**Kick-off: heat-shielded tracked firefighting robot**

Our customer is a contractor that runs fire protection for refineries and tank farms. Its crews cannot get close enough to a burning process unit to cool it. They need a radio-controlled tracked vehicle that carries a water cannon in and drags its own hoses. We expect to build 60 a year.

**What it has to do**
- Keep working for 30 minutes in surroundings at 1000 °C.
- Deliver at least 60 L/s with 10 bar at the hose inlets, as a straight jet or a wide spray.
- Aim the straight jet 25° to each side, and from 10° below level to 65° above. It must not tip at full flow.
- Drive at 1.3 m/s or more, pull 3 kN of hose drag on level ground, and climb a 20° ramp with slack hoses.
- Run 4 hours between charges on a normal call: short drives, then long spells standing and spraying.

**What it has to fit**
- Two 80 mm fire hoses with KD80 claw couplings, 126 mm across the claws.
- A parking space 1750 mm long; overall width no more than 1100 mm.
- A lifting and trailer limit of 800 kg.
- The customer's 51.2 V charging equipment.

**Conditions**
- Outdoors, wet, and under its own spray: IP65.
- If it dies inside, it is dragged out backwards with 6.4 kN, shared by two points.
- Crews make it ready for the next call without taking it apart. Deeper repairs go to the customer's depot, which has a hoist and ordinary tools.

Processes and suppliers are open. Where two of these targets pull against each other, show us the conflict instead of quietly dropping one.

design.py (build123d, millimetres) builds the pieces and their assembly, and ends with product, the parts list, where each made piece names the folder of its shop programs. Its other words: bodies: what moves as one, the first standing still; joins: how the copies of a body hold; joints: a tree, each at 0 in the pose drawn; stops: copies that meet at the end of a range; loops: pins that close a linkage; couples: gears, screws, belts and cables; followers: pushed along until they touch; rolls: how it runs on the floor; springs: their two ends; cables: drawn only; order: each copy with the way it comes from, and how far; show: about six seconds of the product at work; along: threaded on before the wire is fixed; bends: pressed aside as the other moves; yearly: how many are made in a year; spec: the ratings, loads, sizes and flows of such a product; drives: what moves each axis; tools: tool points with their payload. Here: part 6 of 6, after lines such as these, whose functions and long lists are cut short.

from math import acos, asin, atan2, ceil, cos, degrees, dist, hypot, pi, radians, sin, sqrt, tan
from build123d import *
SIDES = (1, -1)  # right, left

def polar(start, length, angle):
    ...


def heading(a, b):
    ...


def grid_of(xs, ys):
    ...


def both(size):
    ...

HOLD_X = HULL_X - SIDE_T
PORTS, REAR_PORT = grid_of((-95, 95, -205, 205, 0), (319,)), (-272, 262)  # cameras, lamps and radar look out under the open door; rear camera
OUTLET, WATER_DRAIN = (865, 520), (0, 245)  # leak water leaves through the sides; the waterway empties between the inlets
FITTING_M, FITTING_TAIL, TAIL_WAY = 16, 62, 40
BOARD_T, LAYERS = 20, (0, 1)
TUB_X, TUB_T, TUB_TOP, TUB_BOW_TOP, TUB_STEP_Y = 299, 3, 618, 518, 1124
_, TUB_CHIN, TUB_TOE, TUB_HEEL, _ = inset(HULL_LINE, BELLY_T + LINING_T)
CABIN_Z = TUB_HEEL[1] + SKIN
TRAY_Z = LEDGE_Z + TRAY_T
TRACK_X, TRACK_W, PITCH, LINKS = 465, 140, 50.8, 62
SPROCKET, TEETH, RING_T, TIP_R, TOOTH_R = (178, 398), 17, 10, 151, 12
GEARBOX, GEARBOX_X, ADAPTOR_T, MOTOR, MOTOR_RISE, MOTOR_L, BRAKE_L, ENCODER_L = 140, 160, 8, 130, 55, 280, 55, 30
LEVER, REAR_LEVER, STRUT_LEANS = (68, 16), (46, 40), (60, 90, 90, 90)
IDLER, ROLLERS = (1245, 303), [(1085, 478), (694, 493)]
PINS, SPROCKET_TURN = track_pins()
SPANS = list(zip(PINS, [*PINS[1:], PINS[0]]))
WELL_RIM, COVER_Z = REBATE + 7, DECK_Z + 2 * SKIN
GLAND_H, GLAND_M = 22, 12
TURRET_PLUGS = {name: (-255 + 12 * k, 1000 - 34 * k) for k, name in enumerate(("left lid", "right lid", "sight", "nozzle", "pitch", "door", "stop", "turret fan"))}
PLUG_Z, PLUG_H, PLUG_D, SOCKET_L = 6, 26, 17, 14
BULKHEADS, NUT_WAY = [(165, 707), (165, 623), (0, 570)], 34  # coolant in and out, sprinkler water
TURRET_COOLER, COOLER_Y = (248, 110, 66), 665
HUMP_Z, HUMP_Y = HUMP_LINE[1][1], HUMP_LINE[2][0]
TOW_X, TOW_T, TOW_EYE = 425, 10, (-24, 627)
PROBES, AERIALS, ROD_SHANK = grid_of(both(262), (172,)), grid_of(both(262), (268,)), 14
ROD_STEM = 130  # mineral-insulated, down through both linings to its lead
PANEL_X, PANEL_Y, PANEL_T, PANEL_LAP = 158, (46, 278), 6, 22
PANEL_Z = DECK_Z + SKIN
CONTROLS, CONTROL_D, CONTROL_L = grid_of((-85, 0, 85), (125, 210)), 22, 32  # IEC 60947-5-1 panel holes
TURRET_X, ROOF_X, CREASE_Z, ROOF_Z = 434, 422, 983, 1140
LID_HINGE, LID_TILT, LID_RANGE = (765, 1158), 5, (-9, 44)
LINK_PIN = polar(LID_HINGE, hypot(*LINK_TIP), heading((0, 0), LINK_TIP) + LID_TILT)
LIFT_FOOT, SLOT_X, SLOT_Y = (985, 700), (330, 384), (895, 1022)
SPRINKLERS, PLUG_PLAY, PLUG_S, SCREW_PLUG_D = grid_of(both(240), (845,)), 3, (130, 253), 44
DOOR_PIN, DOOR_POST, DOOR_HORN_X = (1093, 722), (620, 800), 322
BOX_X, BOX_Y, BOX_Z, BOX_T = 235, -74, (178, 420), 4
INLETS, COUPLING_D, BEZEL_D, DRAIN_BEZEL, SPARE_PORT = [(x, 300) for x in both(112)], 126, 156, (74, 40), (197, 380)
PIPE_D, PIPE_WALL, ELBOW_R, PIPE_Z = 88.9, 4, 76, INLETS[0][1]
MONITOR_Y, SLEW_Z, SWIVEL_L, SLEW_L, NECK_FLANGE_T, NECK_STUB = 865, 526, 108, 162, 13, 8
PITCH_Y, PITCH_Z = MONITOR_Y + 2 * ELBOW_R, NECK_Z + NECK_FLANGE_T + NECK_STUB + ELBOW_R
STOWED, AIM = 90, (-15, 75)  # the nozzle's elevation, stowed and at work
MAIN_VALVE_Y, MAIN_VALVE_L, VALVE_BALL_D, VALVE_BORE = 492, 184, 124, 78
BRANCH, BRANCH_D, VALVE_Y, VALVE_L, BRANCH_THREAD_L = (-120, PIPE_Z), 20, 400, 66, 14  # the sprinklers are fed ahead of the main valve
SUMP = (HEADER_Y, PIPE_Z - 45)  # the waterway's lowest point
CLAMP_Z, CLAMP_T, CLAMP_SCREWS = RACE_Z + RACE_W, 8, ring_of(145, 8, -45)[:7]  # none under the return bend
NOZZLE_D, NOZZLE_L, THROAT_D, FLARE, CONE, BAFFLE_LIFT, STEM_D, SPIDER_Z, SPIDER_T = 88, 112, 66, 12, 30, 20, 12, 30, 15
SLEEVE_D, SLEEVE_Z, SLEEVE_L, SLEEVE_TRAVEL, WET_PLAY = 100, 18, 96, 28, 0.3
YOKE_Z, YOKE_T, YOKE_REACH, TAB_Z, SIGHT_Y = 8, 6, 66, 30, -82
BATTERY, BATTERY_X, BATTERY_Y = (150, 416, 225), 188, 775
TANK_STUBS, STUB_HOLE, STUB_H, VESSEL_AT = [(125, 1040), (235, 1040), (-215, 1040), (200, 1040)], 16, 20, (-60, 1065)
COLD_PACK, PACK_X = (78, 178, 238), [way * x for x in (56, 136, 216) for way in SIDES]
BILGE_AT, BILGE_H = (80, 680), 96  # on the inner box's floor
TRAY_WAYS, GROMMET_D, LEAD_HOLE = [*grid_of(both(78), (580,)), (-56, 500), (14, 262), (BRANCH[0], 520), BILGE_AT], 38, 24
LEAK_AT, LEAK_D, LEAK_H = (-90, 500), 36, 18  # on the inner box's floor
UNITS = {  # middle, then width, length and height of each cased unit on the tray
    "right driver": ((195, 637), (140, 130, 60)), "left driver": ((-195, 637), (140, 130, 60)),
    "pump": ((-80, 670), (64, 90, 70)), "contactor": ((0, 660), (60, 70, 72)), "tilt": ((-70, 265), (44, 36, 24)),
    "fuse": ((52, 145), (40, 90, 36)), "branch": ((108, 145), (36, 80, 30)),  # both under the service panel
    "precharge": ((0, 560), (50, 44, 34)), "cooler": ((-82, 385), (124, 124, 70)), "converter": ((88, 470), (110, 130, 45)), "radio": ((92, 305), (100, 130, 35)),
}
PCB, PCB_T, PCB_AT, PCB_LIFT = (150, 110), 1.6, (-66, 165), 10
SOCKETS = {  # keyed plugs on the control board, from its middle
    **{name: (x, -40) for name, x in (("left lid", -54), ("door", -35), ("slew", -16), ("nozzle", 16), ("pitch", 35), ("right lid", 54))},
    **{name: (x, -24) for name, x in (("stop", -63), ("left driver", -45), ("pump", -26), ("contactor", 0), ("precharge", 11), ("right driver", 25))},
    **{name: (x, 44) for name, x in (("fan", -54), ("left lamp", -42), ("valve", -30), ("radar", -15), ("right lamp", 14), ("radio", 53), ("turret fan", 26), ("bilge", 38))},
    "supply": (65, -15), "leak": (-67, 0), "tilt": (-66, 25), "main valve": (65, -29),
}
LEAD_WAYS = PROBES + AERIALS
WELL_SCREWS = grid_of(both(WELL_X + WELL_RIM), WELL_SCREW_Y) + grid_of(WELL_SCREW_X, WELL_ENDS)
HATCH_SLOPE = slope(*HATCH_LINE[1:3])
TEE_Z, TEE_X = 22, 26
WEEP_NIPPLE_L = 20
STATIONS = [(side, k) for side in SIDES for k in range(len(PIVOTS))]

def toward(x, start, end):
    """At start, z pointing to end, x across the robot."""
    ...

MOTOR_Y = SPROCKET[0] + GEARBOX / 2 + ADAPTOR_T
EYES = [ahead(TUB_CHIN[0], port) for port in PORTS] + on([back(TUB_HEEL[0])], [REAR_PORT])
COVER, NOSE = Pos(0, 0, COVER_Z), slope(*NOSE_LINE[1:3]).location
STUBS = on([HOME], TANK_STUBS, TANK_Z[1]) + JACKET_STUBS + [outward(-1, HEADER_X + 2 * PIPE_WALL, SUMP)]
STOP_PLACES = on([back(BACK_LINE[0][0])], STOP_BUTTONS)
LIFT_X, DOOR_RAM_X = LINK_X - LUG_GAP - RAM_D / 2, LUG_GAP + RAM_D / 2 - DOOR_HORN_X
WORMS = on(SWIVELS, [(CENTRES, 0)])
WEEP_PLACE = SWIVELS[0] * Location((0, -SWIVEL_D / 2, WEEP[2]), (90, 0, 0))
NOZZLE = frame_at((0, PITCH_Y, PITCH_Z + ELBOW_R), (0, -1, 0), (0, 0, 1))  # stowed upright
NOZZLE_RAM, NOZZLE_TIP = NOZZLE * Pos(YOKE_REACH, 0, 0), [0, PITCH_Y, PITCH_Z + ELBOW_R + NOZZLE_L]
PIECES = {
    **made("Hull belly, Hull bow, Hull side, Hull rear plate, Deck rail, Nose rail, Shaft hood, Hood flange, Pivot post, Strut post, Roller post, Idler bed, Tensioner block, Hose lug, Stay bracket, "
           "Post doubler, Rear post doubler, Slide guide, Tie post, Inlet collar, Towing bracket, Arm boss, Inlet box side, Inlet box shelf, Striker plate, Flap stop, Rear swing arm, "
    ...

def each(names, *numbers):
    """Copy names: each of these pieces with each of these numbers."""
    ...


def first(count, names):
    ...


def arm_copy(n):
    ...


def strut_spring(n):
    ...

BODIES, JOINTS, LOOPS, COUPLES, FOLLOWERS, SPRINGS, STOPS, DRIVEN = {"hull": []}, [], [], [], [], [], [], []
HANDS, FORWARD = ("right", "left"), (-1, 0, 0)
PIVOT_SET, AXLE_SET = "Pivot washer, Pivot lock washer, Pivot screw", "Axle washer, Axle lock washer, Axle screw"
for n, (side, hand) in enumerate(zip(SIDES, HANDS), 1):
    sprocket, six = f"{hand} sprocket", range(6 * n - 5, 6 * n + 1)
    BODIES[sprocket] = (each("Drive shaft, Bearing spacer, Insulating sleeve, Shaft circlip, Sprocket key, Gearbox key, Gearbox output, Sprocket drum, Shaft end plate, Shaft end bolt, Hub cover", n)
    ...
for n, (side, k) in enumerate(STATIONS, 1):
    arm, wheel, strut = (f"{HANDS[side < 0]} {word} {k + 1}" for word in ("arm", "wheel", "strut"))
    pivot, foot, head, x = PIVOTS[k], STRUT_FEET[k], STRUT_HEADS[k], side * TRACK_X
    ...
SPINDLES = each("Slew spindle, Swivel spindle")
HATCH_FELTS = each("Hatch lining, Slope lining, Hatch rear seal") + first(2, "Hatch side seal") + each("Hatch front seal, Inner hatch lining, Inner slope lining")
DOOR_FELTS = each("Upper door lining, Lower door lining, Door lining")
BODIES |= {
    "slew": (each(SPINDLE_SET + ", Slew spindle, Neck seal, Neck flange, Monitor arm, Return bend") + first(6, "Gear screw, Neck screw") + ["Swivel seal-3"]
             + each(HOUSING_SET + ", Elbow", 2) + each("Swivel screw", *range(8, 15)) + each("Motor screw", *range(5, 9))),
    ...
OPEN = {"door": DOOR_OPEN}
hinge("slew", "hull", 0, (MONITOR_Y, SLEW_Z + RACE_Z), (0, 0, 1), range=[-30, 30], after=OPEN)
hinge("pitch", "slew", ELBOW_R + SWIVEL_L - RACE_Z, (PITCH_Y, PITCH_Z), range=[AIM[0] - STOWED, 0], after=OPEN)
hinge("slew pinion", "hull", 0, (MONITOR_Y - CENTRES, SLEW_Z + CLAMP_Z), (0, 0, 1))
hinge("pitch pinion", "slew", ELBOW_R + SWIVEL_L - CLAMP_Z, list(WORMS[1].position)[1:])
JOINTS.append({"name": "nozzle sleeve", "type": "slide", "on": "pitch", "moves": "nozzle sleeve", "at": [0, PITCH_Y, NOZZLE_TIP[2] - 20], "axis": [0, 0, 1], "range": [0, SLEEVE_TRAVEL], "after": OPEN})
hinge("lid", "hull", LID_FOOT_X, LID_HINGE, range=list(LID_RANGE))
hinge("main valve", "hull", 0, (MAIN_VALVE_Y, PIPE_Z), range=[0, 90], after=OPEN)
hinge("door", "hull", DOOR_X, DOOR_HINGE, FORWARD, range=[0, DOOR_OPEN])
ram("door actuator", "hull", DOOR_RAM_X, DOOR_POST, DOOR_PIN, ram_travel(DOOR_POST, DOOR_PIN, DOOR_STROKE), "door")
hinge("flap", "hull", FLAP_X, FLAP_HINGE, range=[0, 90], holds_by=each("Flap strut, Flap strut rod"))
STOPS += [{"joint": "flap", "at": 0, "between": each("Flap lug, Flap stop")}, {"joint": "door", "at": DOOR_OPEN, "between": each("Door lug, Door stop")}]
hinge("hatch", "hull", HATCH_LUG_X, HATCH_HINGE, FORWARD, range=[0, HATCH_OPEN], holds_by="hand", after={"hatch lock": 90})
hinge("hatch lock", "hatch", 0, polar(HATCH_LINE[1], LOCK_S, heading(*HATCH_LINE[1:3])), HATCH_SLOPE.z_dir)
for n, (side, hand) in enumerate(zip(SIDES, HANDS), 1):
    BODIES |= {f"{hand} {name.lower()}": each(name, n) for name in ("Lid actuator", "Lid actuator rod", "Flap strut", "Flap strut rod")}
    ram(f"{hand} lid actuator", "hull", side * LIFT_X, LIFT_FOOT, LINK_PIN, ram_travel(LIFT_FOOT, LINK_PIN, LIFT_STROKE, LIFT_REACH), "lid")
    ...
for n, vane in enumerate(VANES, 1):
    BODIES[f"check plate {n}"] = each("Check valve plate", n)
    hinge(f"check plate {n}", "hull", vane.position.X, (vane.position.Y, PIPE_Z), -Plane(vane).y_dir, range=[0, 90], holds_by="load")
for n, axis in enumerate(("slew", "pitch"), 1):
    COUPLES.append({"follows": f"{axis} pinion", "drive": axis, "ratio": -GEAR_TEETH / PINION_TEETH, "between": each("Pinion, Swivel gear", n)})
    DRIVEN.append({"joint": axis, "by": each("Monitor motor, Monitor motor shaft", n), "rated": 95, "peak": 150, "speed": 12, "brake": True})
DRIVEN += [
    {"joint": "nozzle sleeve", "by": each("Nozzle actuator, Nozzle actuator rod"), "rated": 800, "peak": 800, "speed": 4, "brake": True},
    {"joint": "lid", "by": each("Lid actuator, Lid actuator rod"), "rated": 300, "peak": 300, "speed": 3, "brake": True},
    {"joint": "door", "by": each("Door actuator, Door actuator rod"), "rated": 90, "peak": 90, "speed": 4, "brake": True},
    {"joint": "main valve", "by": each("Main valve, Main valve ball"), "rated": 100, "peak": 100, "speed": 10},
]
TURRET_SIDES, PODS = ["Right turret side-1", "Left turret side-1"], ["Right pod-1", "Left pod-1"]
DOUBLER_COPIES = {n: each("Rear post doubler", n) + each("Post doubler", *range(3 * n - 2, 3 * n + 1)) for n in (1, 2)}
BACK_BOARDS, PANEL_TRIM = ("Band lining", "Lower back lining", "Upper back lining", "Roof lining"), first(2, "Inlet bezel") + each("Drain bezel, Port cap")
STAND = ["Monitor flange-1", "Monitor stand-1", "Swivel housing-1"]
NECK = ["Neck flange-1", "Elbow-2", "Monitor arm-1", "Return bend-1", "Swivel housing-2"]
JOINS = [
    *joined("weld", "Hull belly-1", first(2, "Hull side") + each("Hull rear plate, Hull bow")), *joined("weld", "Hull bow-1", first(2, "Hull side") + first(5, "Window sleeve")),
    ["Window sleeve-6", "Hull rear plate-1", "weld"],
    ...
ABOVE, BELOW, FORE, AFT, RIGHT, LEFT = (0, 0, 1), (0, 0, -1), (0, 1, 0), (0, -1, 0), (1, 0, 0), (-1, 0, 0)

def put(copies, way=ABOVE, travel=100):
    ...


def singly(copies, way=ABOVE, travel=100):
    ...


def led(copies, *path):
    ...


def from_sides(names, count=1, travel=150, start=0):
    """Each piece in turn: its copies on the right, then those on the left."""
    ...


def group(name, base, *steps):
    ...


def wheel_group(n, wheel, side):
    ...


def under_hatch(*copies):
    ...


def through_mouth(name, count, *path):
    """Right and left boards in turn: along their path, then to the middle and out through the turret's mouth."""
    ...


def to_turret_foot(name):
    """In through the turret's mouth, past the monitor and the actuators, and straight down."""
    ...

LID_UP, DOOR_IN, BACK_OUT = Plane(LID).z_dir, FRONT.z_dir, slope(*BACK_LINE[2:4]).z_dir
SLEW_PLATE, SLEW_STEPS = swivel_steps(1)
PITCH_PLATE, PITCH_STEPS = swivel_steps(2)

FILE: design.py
ORDER = [
    # hull weldment
    {"put": ["Hull belly-1"]}, *put(["Hull bow-1"], FORE), *singly(["Hull rear plate-1", "Window sleeve-6"], AFT), *from_sides("Hull side, Deck rail, Nose rail, Towing bracket, Shaft hood, Hood flange, Idler bed, Tensioner block"),
    *from_sides("Pivot post, Strut post", 4), *from_sides("Roller post, Slide guide", 2), *put(first(5, "Window sleeve"), FORE),
    *[step for n, side in enumerate(SIDES, 1) for step in put(DOUBLER_COPIES[n] + each("Tie post", 2 * n - 1, 2 * n), (-side, 0, 0))],
    *put(first(2, "Hose lug, Stay bracket, Inlet box shelf, Inlet collar") + ["Drain boss-1"], AFT), *put(first(2, "Inlet box side"), AFT), *put(first(2, "Flap bracket")), *from_sides("Striker plate, Flap stop"),
    *put(first(2, "Drain plug"), AFT), *put(each("Flap catch, Flap catch ball", 1), LEFT, 40), *put(each("Flap catch, Flap catch ball", 2), RIGHT, 40),
    # heat shield and inner box
    *[step for n, side in enumerate(SIDES, 1) for step in put(each("Heat break, Hood lining", n) + each("Tie insulator", 2 * n - 1, 2 * n), (-side, 0, 0))],
    *[step for n, copy in enumerate(first(2, "Outer side lining, Side lining")) for step in led([copy], (-SIDES[n % 2] * 42, 0, 0), (0, 0, 600))],
    *put(first(6, "Ceramic standoff"), travel=600), *singly(first(2, "Floor lining"), travel=600),
    *[step for copy in first(2, "Glacis lining") for step in led([copy], (0, -10, 8), (0, -80, 40), (0, 0, 600))],
    *[step for copy in first(2, "Bow lining") for step in led([copy], (0, -60, 0), (0, 0, 600))], *singly(first(2, "Rear lining"), travel=600),
    *group("inner box", ["Inner box belly-1"], put(first(2, "Battery bar") + ["Tray rest-1"], travel=500), from_sides("Inner box side"), put(first(2, "Ledge"), travel=300), put(["Leak probe-1"], travel=500)),
    *put(["@inner box"], travel=600), *put(first(4, "Tie shim"), travel=400), *put(["Drain valve-1"], AFT, 150),
    # windows, cameras, lamps and radar
    *put(first(2, "Front camera, Head lamp") + ["Radar-1"], FORE), *put(["Rear camera-1"], AFT), *led(each("Device nut", *range(10, 15)), (0, -150, 0), (0, 0, 500)), *led(["Device nut-15"], (0, 60, 0), (0, 0, 500)),
    *[step for ports, way in ((range(1, 6), FORE), ((6,), AFT)) for name, start in (("Window gasket", 0), ("Quartz window", 0), ("Window gasket", 6), ("Window ring", 0))
      for step in put(each(name, *[start + k for k in ports]), way)],
    # track drives
    *[step for n, side in enumerate(SIDES, 1) for step in (
        *group(f"shaft {n}", each("Drive shaft", n), put(each("Shaft bearing inner ring, Shaft bearing outer ring", n + 2), (-side, 0, 0), 250), put(each("Bearing spacer", n), (-side, 0, 0), 250)),
        *group(f"bearing unit {n}", each("Bearing housing", n), put(each("Bearing jacket", n), (side, 0, 0), 150), put(each("Hose stub", 2 * n + 3)), put(each("Hose stub", 2 * n + 4), BELOW),
               singly([f"@shaft {n}", *each("Shaft seal, Insulating sleeve", n)], (side, 0, 0), 250),
               put(each("Shaft bearing inner ring, Shaft bearing outer ring", n), (-side, 0, 0), 150), put(each("Shaft circlip", n), (-side, 0, 0), 150)),
        *led([f"@bearing unit {n}"], (-side * 245, 0, 0), (0, 0, 500)),
        *put(each("Gearbox key, Sprocket key", n), (0, *polar((0, 0), 1, SPROCKET_TURN)), 30),
        *led([f"{HANDS[n - 1].title()} gearbox-1", *each("Gearbox output, Drive motor, Drive brake, Drive encoder", n)], (-side * 115, 0, 0), (0, 0, 500)),
        *group(f"sprocket {n}", each("Sprocket drum", n), put(each("Sprocket ring", n), (-side, 0, 0)), put(each("Ring bolt", *range(6 * n - 5, 6 * n + 1)), (-side, 0, 0)),
               put(each("Sprocket ring", n + 2), (side, 0, 0)), put(each("Ring bolt", *range(6 * n + 7, 6 * n + 13)), (side, 0, 0))),
        *put(each("Sealing washer", *range(6 * n - 5, 6 * n + 1)), (side, 0, 0), 150), *put(each("Gearbox screw", *range(6 * n - 5, 6 * n + 1)), (side, 0, 0), 150),
        *put([f"@sprocket {n}"], (side, 0, 0), 200))],
    *from_sides("Shaft end plate, Shaft end bolt, Hub cover"), *from_sides("Cover screw", 6),
    # waterway
    *group("header", ["Header-1"], put(first(2, "Inlet pipe"), AFT), put(each("Valve nipple, Branch nipple"), FORE), put(["Header cap-1"], RIGHT), singly(["Drain cap-1", "Hose stub-9"], LEFT)),
    *group("manifold", ["Riser-1"], put(["Elbow-1"], BELOW), put(["Riser flange-1"]), put(["Main pipe-1"], AFT), put(each("Main valve, Main valve ball"), AFT), put(["@header"], AFT),
           put(["Sprinkler valve-1"], FORE)),
    *led(["@manifold"], (0, 264, 0), (0, 0, 600)), *put(first(2, "Inlet seal"), AFT), *put(first(2, "Inlet lagging"), AFT),
    *[step for n in (1, 2) for step in put([f"Check valve-{n}", *each("Check valve plate", 2 * n - 1, 2 * n)], AFT)],
    *put(first(2, "Hose coupling"), AFT), *put(["Inlet panel-1"], AFT), *put(PANEL_TRIM, AFT),
    # batteries, tray and cold store
    *put(first(4, "Battery buffer") + ["Bilge pump-1"], travel=600), *put(first(2, "Battery"), travel=600),
    *put(first(2, "Battery pad"), travel=600), *put(first(2, "Battery strap"), travel=600), *put(first(4, "Strap screw"), travel=600),
    *put(each("Monitor bridge, Rear tray"), travel=300), *put(first(6, "Bridge screw, Tray screw") + ["Flange gasket-1"] + first(len(TRAY_WAYS), "Grommet"), travel=300),
    *[step for name in ("Tie sleeve", "Tie washer", "Tie screw") for n, side in enumerate(SIDES, 1) for step in led(each(name, 2 * n - 1, 2 * n), (-side * 70, 0, 0), (0, 0, 400))],
    *put(first(2, "Servo driver") + each("Coolant pump, Main contactor, Precharge relay, Main fuse, Branch fuse block, Cabin cooler, Power converter, Radio, Inclinometer") + first(6, "Board spacer"), travel=300),
    *put(first(2 * len(UNITS), "Unit screw") + ["Control board-1"], travel=300), *put(first(6, "Board screw"), travel=300),
    *group("tank top", ["Tank top-1"], put(first(4, "Hose stub") + ["Vessel boss-1"])),
    *group("cold store", ["Tank shell-1"], put(first(len(PACK_X), "Cold pack"), travel=300), put(["@tank top"], travel=300), from_sides("Tank end, Tank ear"), put(["Tank stay-1"], FORE, 250), put(["Expansion vessel-1"])),
    *put(["@cold store"], travel=500), *put(first(4, "Tank screw"), travel=300), *from_sides("Leak outlet"),
    # suspension, wheels and tracks
    *[step for n, side in enumerate(SIDES, 1) for step in (
        *group(f"slide {n}", each("Idler slide", n), put(each("Idler post", n), (side, 0, 0))), *put([f"@slide {n}"], (side, 0, 0), 200),
        *group(f"jack {n}", each("Tension bolt", n), put(each("Tension lock nut", n), FORE)), *put([f"@jack {n}"], AFT, 40))],
    *from_sides("Slide washer, Slide bolt", 2, 60),
    *[step for n, (side, k) in enumerate(STATIONS, 1) for step in (
        *group(f"arm {n}", [arm_copy(n)], put(each("Stub axle, Strut stud", n), (side, 0, 0)), singly(each("Arm boss, Inner arm bush", n), (-side, 0, 0)), put(each("Arm bush, Axle sleeve", n), (side, 0, 0))),
        *group(f"strut {n}", each("Spring can", n), singly([*each("Bump cushion, Spring guide", n), strut_spring(n), *each("Spring cup, Rebound cushion, Can gland", n)], (0, *polar((0, 0), -1, STRUT_LEANS[k])), 200),
               put(each("Eye bush", n, 8 + n), RIGHT)),
        *wheel_group(n, f"Road wheel-{n}", side), *singly([f"@arm {n}", f"@strut {n}", f"@wheel {n}"], (side, 0, 0), 150))],
    *[step for n, side in enumerate(SIDES, 1) for step in wheel_group(8 + n, f"Idler wheel-{n}", side) + singly([f"Axle sleeve-{8 + n}", f"@wheel {8 + n}"], (side, 0, 0), 150)],
    *[step for n, (side, _) in enumerate(grid_of(SIDES, ROLLERS), 1) for step in wheel_group(10 + n, f"Return roller-{n}", side) + singly([f"Axle sleeve-{10 + n}", f"@wheel {10 + n}"], (side, 0, 0), 150)],
    *[step for start in (0, 8, 16) for step in from_sides(PIVOT_SET, 4, 40, start)],
    *[step for count, start in ((4, 0), (1, 8), (2, 10)) for step in from_sides(AXLE_SET + ", Hub cap", count, 40, start)],
    *from_sides("Hub screw", 24, 40), *from_sides("Hub screw", 6, 40, 48), *from_sides("Roller screw", 12, 40),
    # Shoes and pads go onto the open chain on the bench; the track is then wrapped and closed with its last rod
    {"put": first(2, "Track chain"), "in_place": "wound"},
    *[step for name in ("Track shoe", "Track pad") for n, span in enumerate(SPANS, 1) for step in put(each(name, n, n + LINKS), (0, *polar((0, 0), 1, heading(*span) - 90)), 40)],
    # deck
    *singly(first(2, "Nose lining") + first(2, "Sill lining") + ["Deck seal-1"], travel=200),

    *group("deck", ["Deck-1"], put(first(4, "Panel stud"), BELOW), put(first(2, "Well side bar, Towing rib"), BELOW), put(first(2, "Well end bar"), BELOW), put(["Well frame-1"]),
           put(first(len(LEAD_WAYS), "Cable gland")), put(first(len(LEAD_WAYS), "Gland nut"), BELOW), put(["Deck nose-1"], FORE), put(first(2, "Door bracket")), put(first(2, "Door stop")),
           put(["Transom-1"], AFT), put(first(2, "Towing eye"), AFT), put(["Hump cover-1"]), from_sides("Hump cheek"), put(first(2, "Hatch bracket"), FORE),
           *[led(each("Probe nut", n, n + 2), (0, 0, -20), (-200 * side, 0, 0), (0, 0, 200)) for n, side in enumerate(SIDES, 1)],
           *[led(each("Hump lining", n + 1), (0, 0, GLAND_H + 1 - n // 2 * BOARD_T), (-SIDES[n % 2] * 200, 0, 0), (0, 0, 150)) for n in range(4)],
           *[led(each("Hump top lining", n), (-200 * side, 0, 0), (0, 0, 150)) for n, side in enumerate(SIDES, 1)], put(first(2, "Heat probe, Antenna"), travel=150),
           *[led(each("Hump wall lining", n), (SIDES[n % 2] * 100, 0, 0), (0, 0, 150)) for n in (4, 3, 2, 1)],
           *[led([copy], (0, 0, 2), (0, way, 0), (0, 0, 150)) for copy, way in zip(first(2, "Hump front lining") + ["Hump rear lining-1"], (-40, -20, 32))],
           singly(first(2, "Deck lining") + ["Well rim lining-1"], BELOW)),
    *put(["@deck"], travel=800), *put(first(6, "Deck washer")), *put(first(6, "Deck screw")), *put(first(2, "Transom bolt"), AFT),
    *put(each("Deck washer", 7, 8), Plane(NOSE).z_dir), *put(each("Deck screw", 7, 8), Plane(NOSE).z_dir),
    # service panel, wired and hosed above the hump, and hatch
    *group("service panel", ["Service panel-1"], put(first(2, "Coolant coupling") + each("Brake release socket, Charge display, Main switch, Charging socket")), put(first(6, "Device nut"), BELOW)),
    *put(first(4, "Panel washer") + ["Panel gasket-1"], travel=200), *put(["@service panel"], travel=200), *put(first(4, "Panel nut"), travel=200),
    *group("hatch", ["Hatch-1"], from_sides("Hatch cheek"), put(first(2, "Hatch lug"), FORE), put(["Hatch handle-1"], AFT),
           put(each("Hatch lock, Lock plug"), HATCH_SLOPE.z_dir), put(["Device nut-9"], -HATCH_SLOPE.z_dir), singly(HATCH_FELTS[:-1], BELOW)),
    *put(["@hatch"], travel=200), *under_hatch(*each("Lock tongue, Tongue washer, Tongue screw"), HATCH_FELTS[-1]), *from_sides("Hatch hinge screw", travel=40),
    # slew swivel, well cover, and the monitor's neck with its barrel
    *SLEW_PLATE, *group("slew spindle", SPINDLES[:1], SLEW_STEPS),
    *group("slew swivel", STAND[:1], singly([*STAND[1:], "@slew spindle"]), put(first(7, "Swivel screw"), BELOW, 200), put(["Weep nipple-1"], LEFT)),
    *put(["@slew swivel"], travel=400), *put(first(4, "Flange bolt") + ["Well gasket-1"], travel=400),
    *group("well cover", ["Well cover-1"], put(["Well upstand-1", "Sprinkler tee-1", *each("Coolant coupling", 3, 4)]),
           put(first(len(TURRET_PLUGS), "Turret socket") + first(4, "Cooler stud") + each("Device nut", 16, 17, 18), BELOW),
           put(first(len(TURRET_PLUGS), "Socket nut") + ["Turret cooler-1"]), put(first(4, "Cooler nut")), singly(first(2, "Well lining"), BELOW)),
    *put(["@well cover"], travel=200), *put(first(len(WELL_SCREWS), "Well screw")),
    *group("sleeve", ["Nozzle sleeve-1"], put(["Sleeve collar-1"], BELOW)), *PITCH_PLATE,
    *group("barrel", ["Nozzle body-1"], singly(each("Nozzle yoke, Nozzle spider"), BELOW), put(["Baffle stem-1"], travel=150), put(["Elbow-3"], BELOW, 150), put(SPINDLES[1:], RIGHT), PITCH_STEPS,
           put(each("Nozzle actuator, Nozzle actuator rod"), BELOW), put(["Monitor camera-1"]), put(first(2, "Camera screw"), BELOW, 30),
           singly(["Guide band-1", "Nozzle seal-1", "Guide band-2", "@sleeve", "Sleeve screw-1"], travel=150)),
    *group("neck", NECK[:1], put(NECK[1:2]), singly(NECK[2:4], RIGHT), singly([NECK[4], "@barrel"], LEFT), put(each("Swivel screw", *range(8, 15)), RIGHT, 200), put(["Swivel seal-3", "Neck seal-1"], BELOW)),
    *put(["@neck"], travel=400), *put(first(6, "Neck screw"), travel=400),
    # turret, door and lid
    *group("right foot", ["Turret foot-1"], put(["Lift bracket-1"])), *group("left foot", ["Turret foot-2"], put(["Lift bracket-2", "Door post-1"])),
    *group("turret", ["Turret back-1"], put(["Turret front-1"], FORE), put(TURRET_SIDES[:1], RIGHT), put(TURRET_SIDES[1:], LEFT), from_sides("Pod rear plate, Pod front plate"), put(PODS[:1], RIGHT), put(PODS[1:], LEFT),
           singly(["@right foot", "@left foot"], BELOW, 200), put(["Coaming-1"]),
           *[put(copies, BACK_OUT) for copies in (first(2, "Lid foot plate"), first(4, "Foot rivet"), first(2, "Lid foot"))],
           put(first(2, "Slot seal"), BELOW, 60), put(first(2, "Sprinkler head")), put(each("Device nut", 19, 20), BELOW, 45),
           put(first(2, "Emergency stop button"), AFT), put(each("Device nut", 7, 8), FORE, 45),
           *[singly(first(2, f"{layer}{name.lower()}".capitalize()), FORE, 35) for layer in ("", "inner ") for name in BACK_BOARDS[:3]],
           *[put([copy], (-SIDES[n % 2], 0, 0), 15) for n, copy in enumerate(first(4, "Turret side lining, Cheek lining"))],
           singly(first(4, "Jamb lining"), AFT, 45), put(first(2, "Foot lining"), travel=25),
           *[led(each("Lid actuator, Lid actuator rod", n), (-70 * side, 0, 0), (0, 0, -500)) + put(each("Actuator pin", n), (-side, 0, 0), 40) for n, side in enumerate(SIDES, 1)],
           led(each("Door actuator, Door actuator rod"), (60, 0, 0), (0, 0, -300)), put(["Actuator pin-5"], RIGHT, 40)),
    *put(["@turret"], travel=500), *put(first(len(TURRET_PLUGS), "Turret plug"), travel=30), *led(["Threshold lining-1"], (0, -10, 30), (0, 200, 0)),
    *to_turret_foot("Turret washer"), *to_turret_foot("Turret screw"), *put(first(8, "Screw plug"), travel=40),
    *group("lid pan", ["Lid pan-1"], put(first(3, "Lid lug") + first(2, "Lid link"), -LID_UP), singly(["Lid seal-1", *first(3, "Lid plug")], -LID_UP)),
    *group("lid", ["Lid top-1"], singly(first(2, "Lid rim"), -LID_UP), put(first(8, "Lid post"), -LID_UP), from_sides("Lid vent"),
           singly([*first(2, "Lid lining"), "@lid pan"], -LID_UP), put(first(8, "Lid screw"), -LID_UP)),
    *put(["@lid"]), *put(["Lid rod-1"], RIGHT, 750), *from_sides("Rod collar", travel=30),
    *[step for n, side in enumerate(SIDES, 3) for step in led(each("Actuator pin", n), (-70 * side, 0, 0), (0, 400, 0))],
    *through_mouth("Roof lining, Inner roof lining", 2, (0, 12, -45), (0, 0, -25)), *through_mouth("Pocket wall lining", 4), *through_mouth("Pocket floor lining", 4, (0, -110, 0)),
    *group("door", ["Front door-1"], from_sides("Door lug"), singly([*first(2, "Beam end"), "Door beam-1"], DOOR_IN), put(["Door horn-1", *first(6, "Door pan post")], DOOR_IN),
           singly(DOOR_FELTS + each("Door pan, Door seal"), DOOR_IN, 150), put(first(6, "Door screw"), DOOR_IN)),
    *put(["@door"], -DOOR_IN, 150), *put(["Door hinge screw-1"], LEFT, 30), *put(["Door hinge screw-2"], RIGHT, 30),
    *[step | {"aside": dict.fromkeys(BODIES["lid"], [0, 0, 400])} for step in led(["Actuator pin-6"], (175, 0, 0), (0, -130, 0), (0, 0, 500))],
    # hose flap
    *group("flap", ["Hose flap-1"], from_sides("Flap lug, Hook plate, Flap hook, Stay boss"), from_sides("Hook rivet", 4), singly(first(2, "Flap lining"), BELOW)),
    *put(["@flap"], AFT), *from_sides("Flap hinge screw", travel=30),
    *put(each("Flap strut, Flap strut rod", 1)), *put(each("Flap strut, Flap strut rod", 2)),
    *put(each("Stay screw", 1, 4), LEFT, 30), *put(each("Stay screw", 2, 3), RIGHT, 30),
]


# ================================================================ cables and hoses
def cable(d, finish, *corners):
    """A run through corners (x, y, z) or (x, y, z, body), each rounded to four diameters where there is room."""
    points, bodies = [Vector(*c[:3]) for c in corners], [c[3] if c[3:] else "hull" for c in corners]
    legs = [b - a for a, b in zip(points, points[1:])]
    room = [leg.length - 1 if k in (0, len(legs) - 1) else leg.length / 2 - 0.5 for k, leg in enumerate(legs)]
    stations = [(bodies[0], points[0], legs[0])]
    for k, (before, after) in enumerate(zip(legs, legs[1:]), 1):
        lead = min(4 * d * tan(radians(before.get_angle(after) / 2)), *room[k - 1:k + 1])
        stations += [(bodies[k], points[k] - before.normalized() * lead, before), (bodies[k], points[k] + after.normalized() * lead, after)]
    stations.append((bodies[-1], points[-1], legs[-1]))
    return {"d": d, "finish": finish, "through": [[body, list(at), list(way.normalized())] for body, at, way in stations]}


def over(z, start, *rest):
    """Corners from start straight to the level z, along it, and straight to the last point."""
    return [start, *[(*point[:2], z) for point in (start, *rest)], rest[-1]]


def terminal(unit, x=0, y=0, down=0):
    (mid_x, mid_y), (_, _, height) = UNITS[unit]
    return mid_x + x, mid_y + y, TRAY_Z + height - down


def plug(name):
    return PCB_AT[0] + SOCKETS[name][0], PCB_AT[1] + SOCKETS[name][1], TRAY_Z + PCB_LIFT + PCB_T


def control(k, x=0, y=0):
    return CONTROLS[k][0] + x, CONTROLS[k][1] + y, PANEL_Z + PANEL_T - CONTROL_L


def stub(k):
    return tuple((STUBS[k] * Pos(0, 0, STUB_H)).position)


def bulkhead(k, z):
    return *BULKHEADS[k], COVER_Z + z


def pole(side, y, z, lane=TRAY_WAYS[0][0]):
    """From a battery's inner face to a lane beside the main pipe."""
    return (side * (BATTERY_X - BATTERY[0] / 2), y, z), (side * lane, y, z)


def outlet(side):
    return side * (HOLD_X - FITTING_TAIL), *OUTLET


def from_port(k, lane, low, aside=0):
    """From a unit in the bow up ahead of the cold store to the level low, and back beside it."""
    x, height = PORTS[k]
    y = TUB_CHIN[0] - CONTROL_L
    return (x, y, height), (x, y - 21, height), (x + aside, y - 21, low), (lane, y - 21, low), (lane, TUB_STEP_Y, low)


def down_to(z, *points):
    return [*[(*point[:2], z) for point in points], points[-1]]


def fixed(body, frame, *points):
    return [(*(frame * Pos(*point)).position, body) for point in points]


def socket(name):
    return *TURRET_PLUGS[name], COVER_Z - SOCKET_L


def to_plug(name, z, *via):
    """Along the level z in the turret, and down to a plug on the well cover."""
    return down_to(z, *via, (*TURRET_PLUGS[name], COVER_Z + PLUG_Z + PLUG_H))


def from_socket(name, z, lane_end, end):
    """From a socket under the well cover, back along the level z."""
    return over(z, socket(name), (TURRET_PLUGS[name][0], lane_end), end)


def lid_lead(side):
    return fixed(f"{HANDS[side < 0]} lid actuator", toward(side * LIFT_X, LIFT_FOOT, LINK_PIN), (0, 22, 31), (0, 52, 31))


def down_the_axis(x, y, top, name, z):
    """A lead of the monitor twists where it runs down the slew axis, and goes on at the level z to its plug."""
    return (x, MONITOR_Y + y, top, "slew"), *to_plug(name, z, (x, MONITOR_Y + y))


PLUS, MINUS, MOTOR_LEAD, BUS, SIGNAL, HOSE = (f"{colour} rubber" for colour in ("red", "black", "orange", "dark grey", "grey", "blue"))
HOT_HOSE = "stainless steel"  # corrugated, where a hose ends on the hot skin
WORM_LEAD = (18, -146, CLAMP_Z - 30), (18, -175, CLAMP_Z - 30)
BUTTON_LEADS = [fixed("hull", STOP_PLACES[k], (0, up, -CONTROL_L), (0, up, -CONTROL_L - 30)) for k, up in ((0, 4), (1, 4), (1, -4))]
# Rails
#   51.2 V, 125 A (250 A peak): both batteries, main fuse, contactor, both servo drivers, in 35 mm2 cores. The precharge relay lies across the contactor,
#   which closes only once the drivers report their links at 48 V.
#   A signal contact of the main switch enables both packs' BMS, so their terminals are dead when it is off.
#   51.2 V branches, two cores each, from the fuse block: 15 A through the main switch to the converter, 30 A to the charging socket.
#   24 V, 20 A: converter to the control board, which feeds pumps, fans, lamps, sprinkler valve, radar, inclinometer and the stop loop, each through a fuse of its own.
#   24 V drive rail, 10 A: from the board's relay through a 5 A fuse to each of the six actuator plugs, and a 3 A one to the main valve. 12 V, 5 A: converter to the radio, which feeds the cameras.
# Track motors: each has a power cable, and a cable for its brake and encoder, from its servo driver; the drivers hang on the board's CAN bus.
# To tow a dead robot, 24 V at the brake release socket lifts both brakes.
# Slew, pitch, nozzle, lid, door and main valve: each has its own driver and position sensor, on one cable with 24 V and CAN from its plug.
# Stop buttons, in series: one contact feeds the coils of contactor and relays, so it cuts every drive and drops the brakes; the other is read by the controller.
# Coolant pump, bilge pump, cabin and turret fans, lamps, sprinkler valve, precharge relay and contactor: a low-side switch each on the board, which also reads the leak probe.
# Cameras, antennas and heat probes: inputs of the radio. Every lead in the turret is sleeved in glass braid, and ends in a plug on the well cover.
CABLES = [
    # traction
    cable(11, PLUS, *pole(1, 594, 360), (78, 430, 360), (21, 330, 390), *over(510, (21, TRAY_WAYS[3][1], 390), terminal("fuse", 8, 25))),
    cable(11, PLUS, *pole(-1, 594, 360), (-78, 430, 360), (7, 330, 390), *over(510, (7, TRAY_WAYS[3][1], 390), terminal("fuse", -8, 25))),
    cable(11, PLUS, *over(555, terminal("fuse", -8, -25), (10, 520), terminal("contactor", 5))),
    cable(11, MINUS, *over(540, terminal("right driver", -45, -27), terminal("left driver", 45, -27))),
    *[run for side, hand in zip(SIDES, HANDS) for run in (
        cable(11, PLUS, *over(570, terminal("contactor", 22 * side, -20), terminal(f"{hand} driver", -45 * side, 3))),
        cable(11, MINUS, *pole(side, TRAY_WAYS[0][1], 380), *down_to(535, TRAY_WAYS[side < 0], terminal(f"{hand} driver", -32 * side, -57))),
        cable(14, MOTOR_LEAD, *over(565, (227 * side, 420, SPROCKET[1] + MOTOR_RISE + MOTOR / 2), terminal(f"{hand} driver", 32 * side, -37))),
        cable(7, SIGNAL, (227 * side, MOTOR_Y + MOTOR_L, TRAY_Z + 30), terminal(f"{hand} driver", 32 * side, -65, 30)),
        cable(5, MINUS, *over(535, control(2, 4 * side), (15 * side, 290), (15 * side, 325), (190 * side, 470, 500))),
        cable(4, SIGNAL, *pole(side, 610, 405, 60), *over(600, (TRAY_WAYS[2][0] + 4 * side, TRAY_WAYS[2][1] + 8, 405), control(1, 3 * side, 7))))],
    cable(5, PLUS, *over(525, terminal("contactor", 18, -31), terminal("precharge", 20, 10))),
    cable(5, PLUS, *over(525, terminal("precharge", -20, 10), terminal("contactor", -18, -31))),
    # control supply
    cable(6, PLUS, *over(500, terminal("fuse", 10, -38), terminal("branch", 0, -33))),
    cable(6, MINUS, *over(520, terminal("right driver", -55, 25), (60, 240), terminal("branch", 8, 30))),
    cable(8, PLUS, *over(600, terminal("branch", -8, 12), (185, 215), (50, 265), control(1, 5))),
    cable(8, PLUS, *over(580, terminal("branch", 8, -15), (116, 70), (-85, 70), control(0))),
    cable(8, PLUS, *over(565, control(1, -5), (-20, 320), terminal("converter", -10, -30))),
    cable(4, SIGNAL, *over(615, control(3), control(1, 0, -7))),
    cable(7, PLUS, *over(505, terminal("converter", -40, -50), (-10, 235), plug("supply"))),
    cable(5, PLUS, terminal("converter", 4, -65, 25), terminal("radio", 0, 65, 15)),
    # from the board
    cable(5, BUS, *over(595, plug("left driver"), (-152, 200), (-152, 520), terminal("left driver", 55, -42))),
    cable(5, BUS, *over(590, plug("right driver"), (-15, 215), (152, 520), terminal("right driver", -55, -42))),
    cable(5, BUS, *over(490, plug("radio"), (-15, 310), terminal("radio", -40, 55))),
    cable(5, BUS, *over(490, plug("tilt"), (-110, 225), terminal("tilt"))),
    cable(4, MINUS, *over(520, plug("pump"), (-105, 445), (-100, 585), terminal("pump", -22, -35))),
    cable(4, MINUS, *over(525, plug("contactor"), (-75, 200), (-95, 475), terminal("contactor", -24, 0))),
    cable(4, MINUS, *over(495, plug("precharge"), (20, 365), (15, 435), terminal("precharge", 0, -14))),
    cable(4, MINUS, terminal("cooler", -38, -62, 26), *down_to(482, plug("fan"))),
    cable(4, MINUS, (-170, VALVE_Y + VALVE_L / 2, PIPE_Z + 15), (-170, VALVE_Y + VALVE_L / 2, 350), *over(510, (-60, TRAY_WAYS[2][1] - 8, 410), (-80, 355), plug("valve"))),
    cable(5, BUS, (130, MAIN_VALVE_Y, PIPE_Z + 65), (130, MAIN_VALVE_Y, 400), *over(510, (-49, MAIN_VALVE_Y + 3, 400), (-65, 305), plug("main valve"))),
    cable(4, SIGNAL, (*LEAK_AT, CABIN_Z + LEAK_H), (*LEAK_AT, 385), *over(510, (-66, TRAY_WAYS[2][1], 410), (-105, 260), plug("leak"))),
    cable(4, MINUS, (BILGE_AT[0], BILGE_AT[1] - 18, CABIN_Z + BILGE_H - 18), (BILGE_AT[0], BILGE_AT[1] - 18, 320), *over(475, (BILGE_AT[0], BILGE_AT[1] - 12, 380), (35, 580), plug("bilge"))),
    # bow and stern
    cable(5, MINUS, *from_port(3, 279, 484), *down_to(545, (279, 1010), (279, 515), plug("right lamp"))),
    cable(5, MINUS, *from_port(2, -288, 484), *down_to(535, (-288, 1010), (-288, 740), plug("left lamp"))),
    cable(5, BUS, *from_port(4, -270, 500), *down_to(545, (-270, 1010), (-270, 540), plug("radar"))),
    cable(5, SIGNAL, *from_port(0, -279, 492), *down_to(585, (-279, 1010), (-279, 700), terminal("radio", -20, 55))),
    cable(5, SIGNAL, *from_port(1, 270, 492), *down_to(505, (270, 1010), (270, 950), terminal("radio", 20, 55))),
    cable(5, SIGNAL, *fixed("hull", EYES[5], (0, 0, -CONTROL_L), (0, 0, -53)), *down_to(500, (REAR_PORT[0], TUB_HEEL[0] + 53), (50, TUB_HEEL[0] + 53), terminal("radio", -12, -55))),
    cable(4, SIGNAL, *over(570, (*PROBES[0], HUMP_Z - ROD_STEM), terminal("radio", 40, -30))),
    cable(4, SIGNAL, *over(545, (*AERIALS[0], HUMP_Z - ROD_STEM), terminal("radio", 40, 0))),
    cable(4, SIGNAL, *over(540, (*PROBES[1], HUMP_Z - ROD_STEM), (30, 195), terminal("radio", -40, 5))),
    cable(4, SIGNAL, *over(540, (*AERIALS[1], HUMP_Z - ROD_STEM), (-80, 295), terminal("radio", -40, 20))),
    # to the well cover
    cable(6, BUS, *from_socket("left lid", 565, 430, plug("left lid"))),
    cable(6, BUS, *from_socket("right lid", 575, 600, plug("right lid"))),
    cable(5, SIGNAL, *from_socket("sight", 575, 585, terminal("radio", 0, 55))),
    cable(6, BUS, *from_socket("nozzle", 615, 340, plug("nozzle"))),
    cable(6, BUS, *from_socket("pitch", 615, 335, plug("pitch"))),
    cable(6, BUS, *from_socket("door", 605, 240, plug("door"))),
    cable(5, SIGNAL, *from_socket("stop", 525, 715, plug("stop"))),
    cable(4, MINUS, *from_socket("turret fan", 610, 725, plug("turret fan"))),
    cable(6, BUS, *fixed("hull", WORMS[0], *WORM_LEAD), *down_to(SLEW_Z + WORM_LEAD[0][2], (WORM_LEAD[1][1], 100), (-130, 100), plug("slew"))),
    # in the turret
    cable(6, BUS, *lid_lead(1), (290, 1060, 730), (220, 1085, COVER_Z + 5), (-170, 1085, COVER_Z + 5), *to_plug("right lid", 730, (-215, 1010))),
    cable(6, BUS, *lid_lead(-1), (-LIFT_X, 1070, 698), (-275, 1070, 698), *to_plug("left lid", 730, (-255, 1045))),
    cable(6, BUS, *fixed("door actuator", toward(DOOR_RAM_X, DOOR_POST, DOOR_PIN), (22, 0, 31), (50, 0, 31)), *to_plug("door", 730, (-240, 720))),
    cable(4, MINUS, (-TURRET_COOLER[0] / 2, COOLER_Y + 40, 720), *to_plug("turret fan", 720, (TURRET_PLUGS["turret fan"][0], COOLER_Y + 40))),
    cable(5, SIGNAL, *BUTTON_LEADS[0], *BUTTON_LEADS[1][::-1]),
    cable(5, SIGNAL, *BUTTON_LEADS[2], (-190, 520, COVER_Z + 8), (-190, 700, COVER_Z + 8), *to_plug("stop", 720, (-190, 750))),
    cable(6, BUS, *fixed("slew", WORMS[1], *WORM_LEAD), (110, MONITOR_Y - 20, 1020, "slew"), *down_the_axis(6, -5, 1020, "pitch", 860)),
    cable(6, BUS, *fixed("pitch", NOZZLE_RAM, (0, 0, YOKE_Z - 80), (0, 0, -97), (0, -50, -97), (5 - YOKE_REACH, -75, -ELBOW_R)),
          (-200, PITCH_Y - 5, PITCH_Z, "slew"), (-120, 920, 1020, "slew"), *down_the_axis(-4, 0, 1020, "nozzle", 870)),
    cable(5, SIGNAL, *fixed("pitch", NOZZLE, (38, SIGHT_Y, 36), (62, SIGHT_Y, 36), (62, SIGHT_Y, -20), (0, SIGHT_Y, 6 - ELBOW_R)),
          (-180, PITCH_Y, PITCH_Z + 6, "slew"), (-120, 950, 1000, "slew"), *down_the_axis(0, 9, 1000, "sight", 880)),
    # Coolant: two hoses for the outside chiller, with a loop that lets the service panel lift above the hump;
    # then tank, pump, cabin cooler, both bearing jackets, turret cooler, and back to the far end of the tank. Ear clamps are left out
    cable(16, HOSE, *over(585, stub(1), (235, 765), (200, 125), control(4))),
    cable(16, HOSE, *over(585, stub(3), (200, 865), (185, 590), control(5))),
    cable(16, HOSE, *over(595, stub(2), (-150, 900), (-150, 770), terminal("pump", -5, -8))),
    cable(16, HOSE, *over(580, terminal("pump", 18, -25), terminal("cooler", 52, 50))),
    cable(16, HOSE, *over(590, terminal("cooler", -52, -50), stub(6))),
    cable(16, HOSE, *over(220, stub(7), stub(5))),
    cable(16, HOSE, *over(565, stub(4), (180, 495), bulkhead(1, -CONTROL_L))),
    *[cable(16, HOSE, *over(790, bulkhead(k, CONTROL_L), (0, COOLER_Y + y, COVER_Z + TURRET_COOLER[2]))) for k, y in enumerate(both(42))],
    cable(16, HOSE, *over(585, bulkhead(0, -CONTROL_L), stub(0))),
    # Water: to the sprinklers; from the header's lowest point to the drain valve; from the slew swivel's weep hole and the bilge pump overboard
    cable(16, HOSE, (BRANCH[0], VALVE_Y + VALVE_L, PIPE_Z), *over(560, (*TRAY_WAYS[4], PIPE_Z), bulkhead(2, -CONTROL_L))),
    *[cable(12, HOT_HOSE, (side * TEE_X, *bulkhead(2, TEE_Z)[1:]), (side * 220, *bulkhead(2, TEE_Z)[1:]), (side * 220, 570, 820), (x, 650, 950), (x, y, 1050), (x, y, ROOF_Z - CONTROL_L))
      for side, (x, y) in zip(SIDES, SPRINKLERS)],
    cable(14, HOT_HOSE, stub(8), (-252, *SUMP), (-252, 220, WATER_DRAIN[1]), (-150, 130, WATER_DRAIN[1]), (0, 130, WATER_DRAIN[1]), (0, FITTING_TAIL, WATER_DRAIN[1])),
    cable(12, HOT_HOSE, *fixed("hull", WEEP_PLACE, (0, 0, WEEP_NIPPLE_L), (0, 0, 38)), (-165, *OUTLET), outlet(-1)),
    cable(14, HOT_HOSE, (*BILGE_AT, CABIN_Z + BILGE_H), (*BILGE_AT, OUTLET[1]), (160, *OUTLET), outlet(1)),
]

product = {
    "name": "Heat-shielded tracked firefighting robot",
    "yearly": 60,
    "pieces": PIECES,
    "bodies": BODIES,
    "joins": JOINS,
    "joints": JOINTS,
    "loops": LOOPS,
    "couples": COUPLES,
    "followers": FOLLOWERS,
    "bends": [[f"Slot seal-{n}", copy] for n in (1, 2) for copy in each("Lid link, Lid actuator rod", n) + each("Actuator pin", n + 2)],
    "springs": SPRINGS,
    "stops": STOPS,
    "drives": DRIVEN,
    "tools": [{"on": "Nozzle body-1", "at": NOZZLE_TIP, "payload_kg": 0}],
    "cables": CABLES,
    "spec": {
        "grams": 800000, "size": [1750, 1100, None], "volts": 51.2, "ip": 65, "run_hours": 4, "ambient": 55, "use": "vehicle, outdoor, wet",
        "loads": [
            *[{"on": f"Towing eye-{n}", "newtons": 3200, "way": [0, -1, 0], "at": [side * (TOW_X + TOW_T / 2), *TOW_EYE]} for n, side in enumerate(SIDES, 1)],
            {"on": "Elbow-3", "newtons": 3600, "way": [0, -1, 0], "at": [0, PITCH_Y, PITCH_Z]},  # the level jet's reaction, through the pitch axis
            {"on": "Nozzle body-1", "newtons": 3600, "way": [0, 0, -1], "at": NOZZLE_TIP},
            {"in": "Header-1", "bar": 10},
            {"in": "Tank shell-1", "bar": 1},
        ],
        "flows": [{"of": "water", "bar": 10, "in": [INLETS[0][0], BOX_Y + 10, PIPE_Z], "out": [THROAT_D / 2 - 2, PITCH_Y, NOZZLE_TIP[2] - 4],
                   "open": {"check plate 1": 90, "check plate 2": 90, "main valve": 90}, "shut": {"check plate 1": 90, "check plate 2": 90, "main valve": 0}}],
    },
    "rolls": {"along": [0, 1, 0], "wheels": [["right sprocket", "Sprocket ring-1"], ["left sprocket", "Sprocket ring-2"]]},
    "order": ORDER,
    "show": [
        {"move": {"roll": 600, "lid": LID_RANGE[1]}, "seconds": 1.2},
        {"move": OPEN, "seconds": 0.9},
        {"move": {"pitch": AIM[0] - STOWED, "slew": 30, "nozzle sleeve": SLEEVE_TRAVEL, "main valve": 90}, "seconds": 1.1},
        {"move": {"pitch": 30 - STOWED, "slew": -30, "nozzle sleeve": 0}, "seconds": 1.2},
        {"move": {"pitch": 0, "slew": 0, "main valve": 0}, "seconds": 0.8},
        {"move": {"door": 0}, "seconds": 0.8},
        {"move": {"lid": LID_RANGE[0], "flap": 90}, "seconds": 0.8},
    ],
}
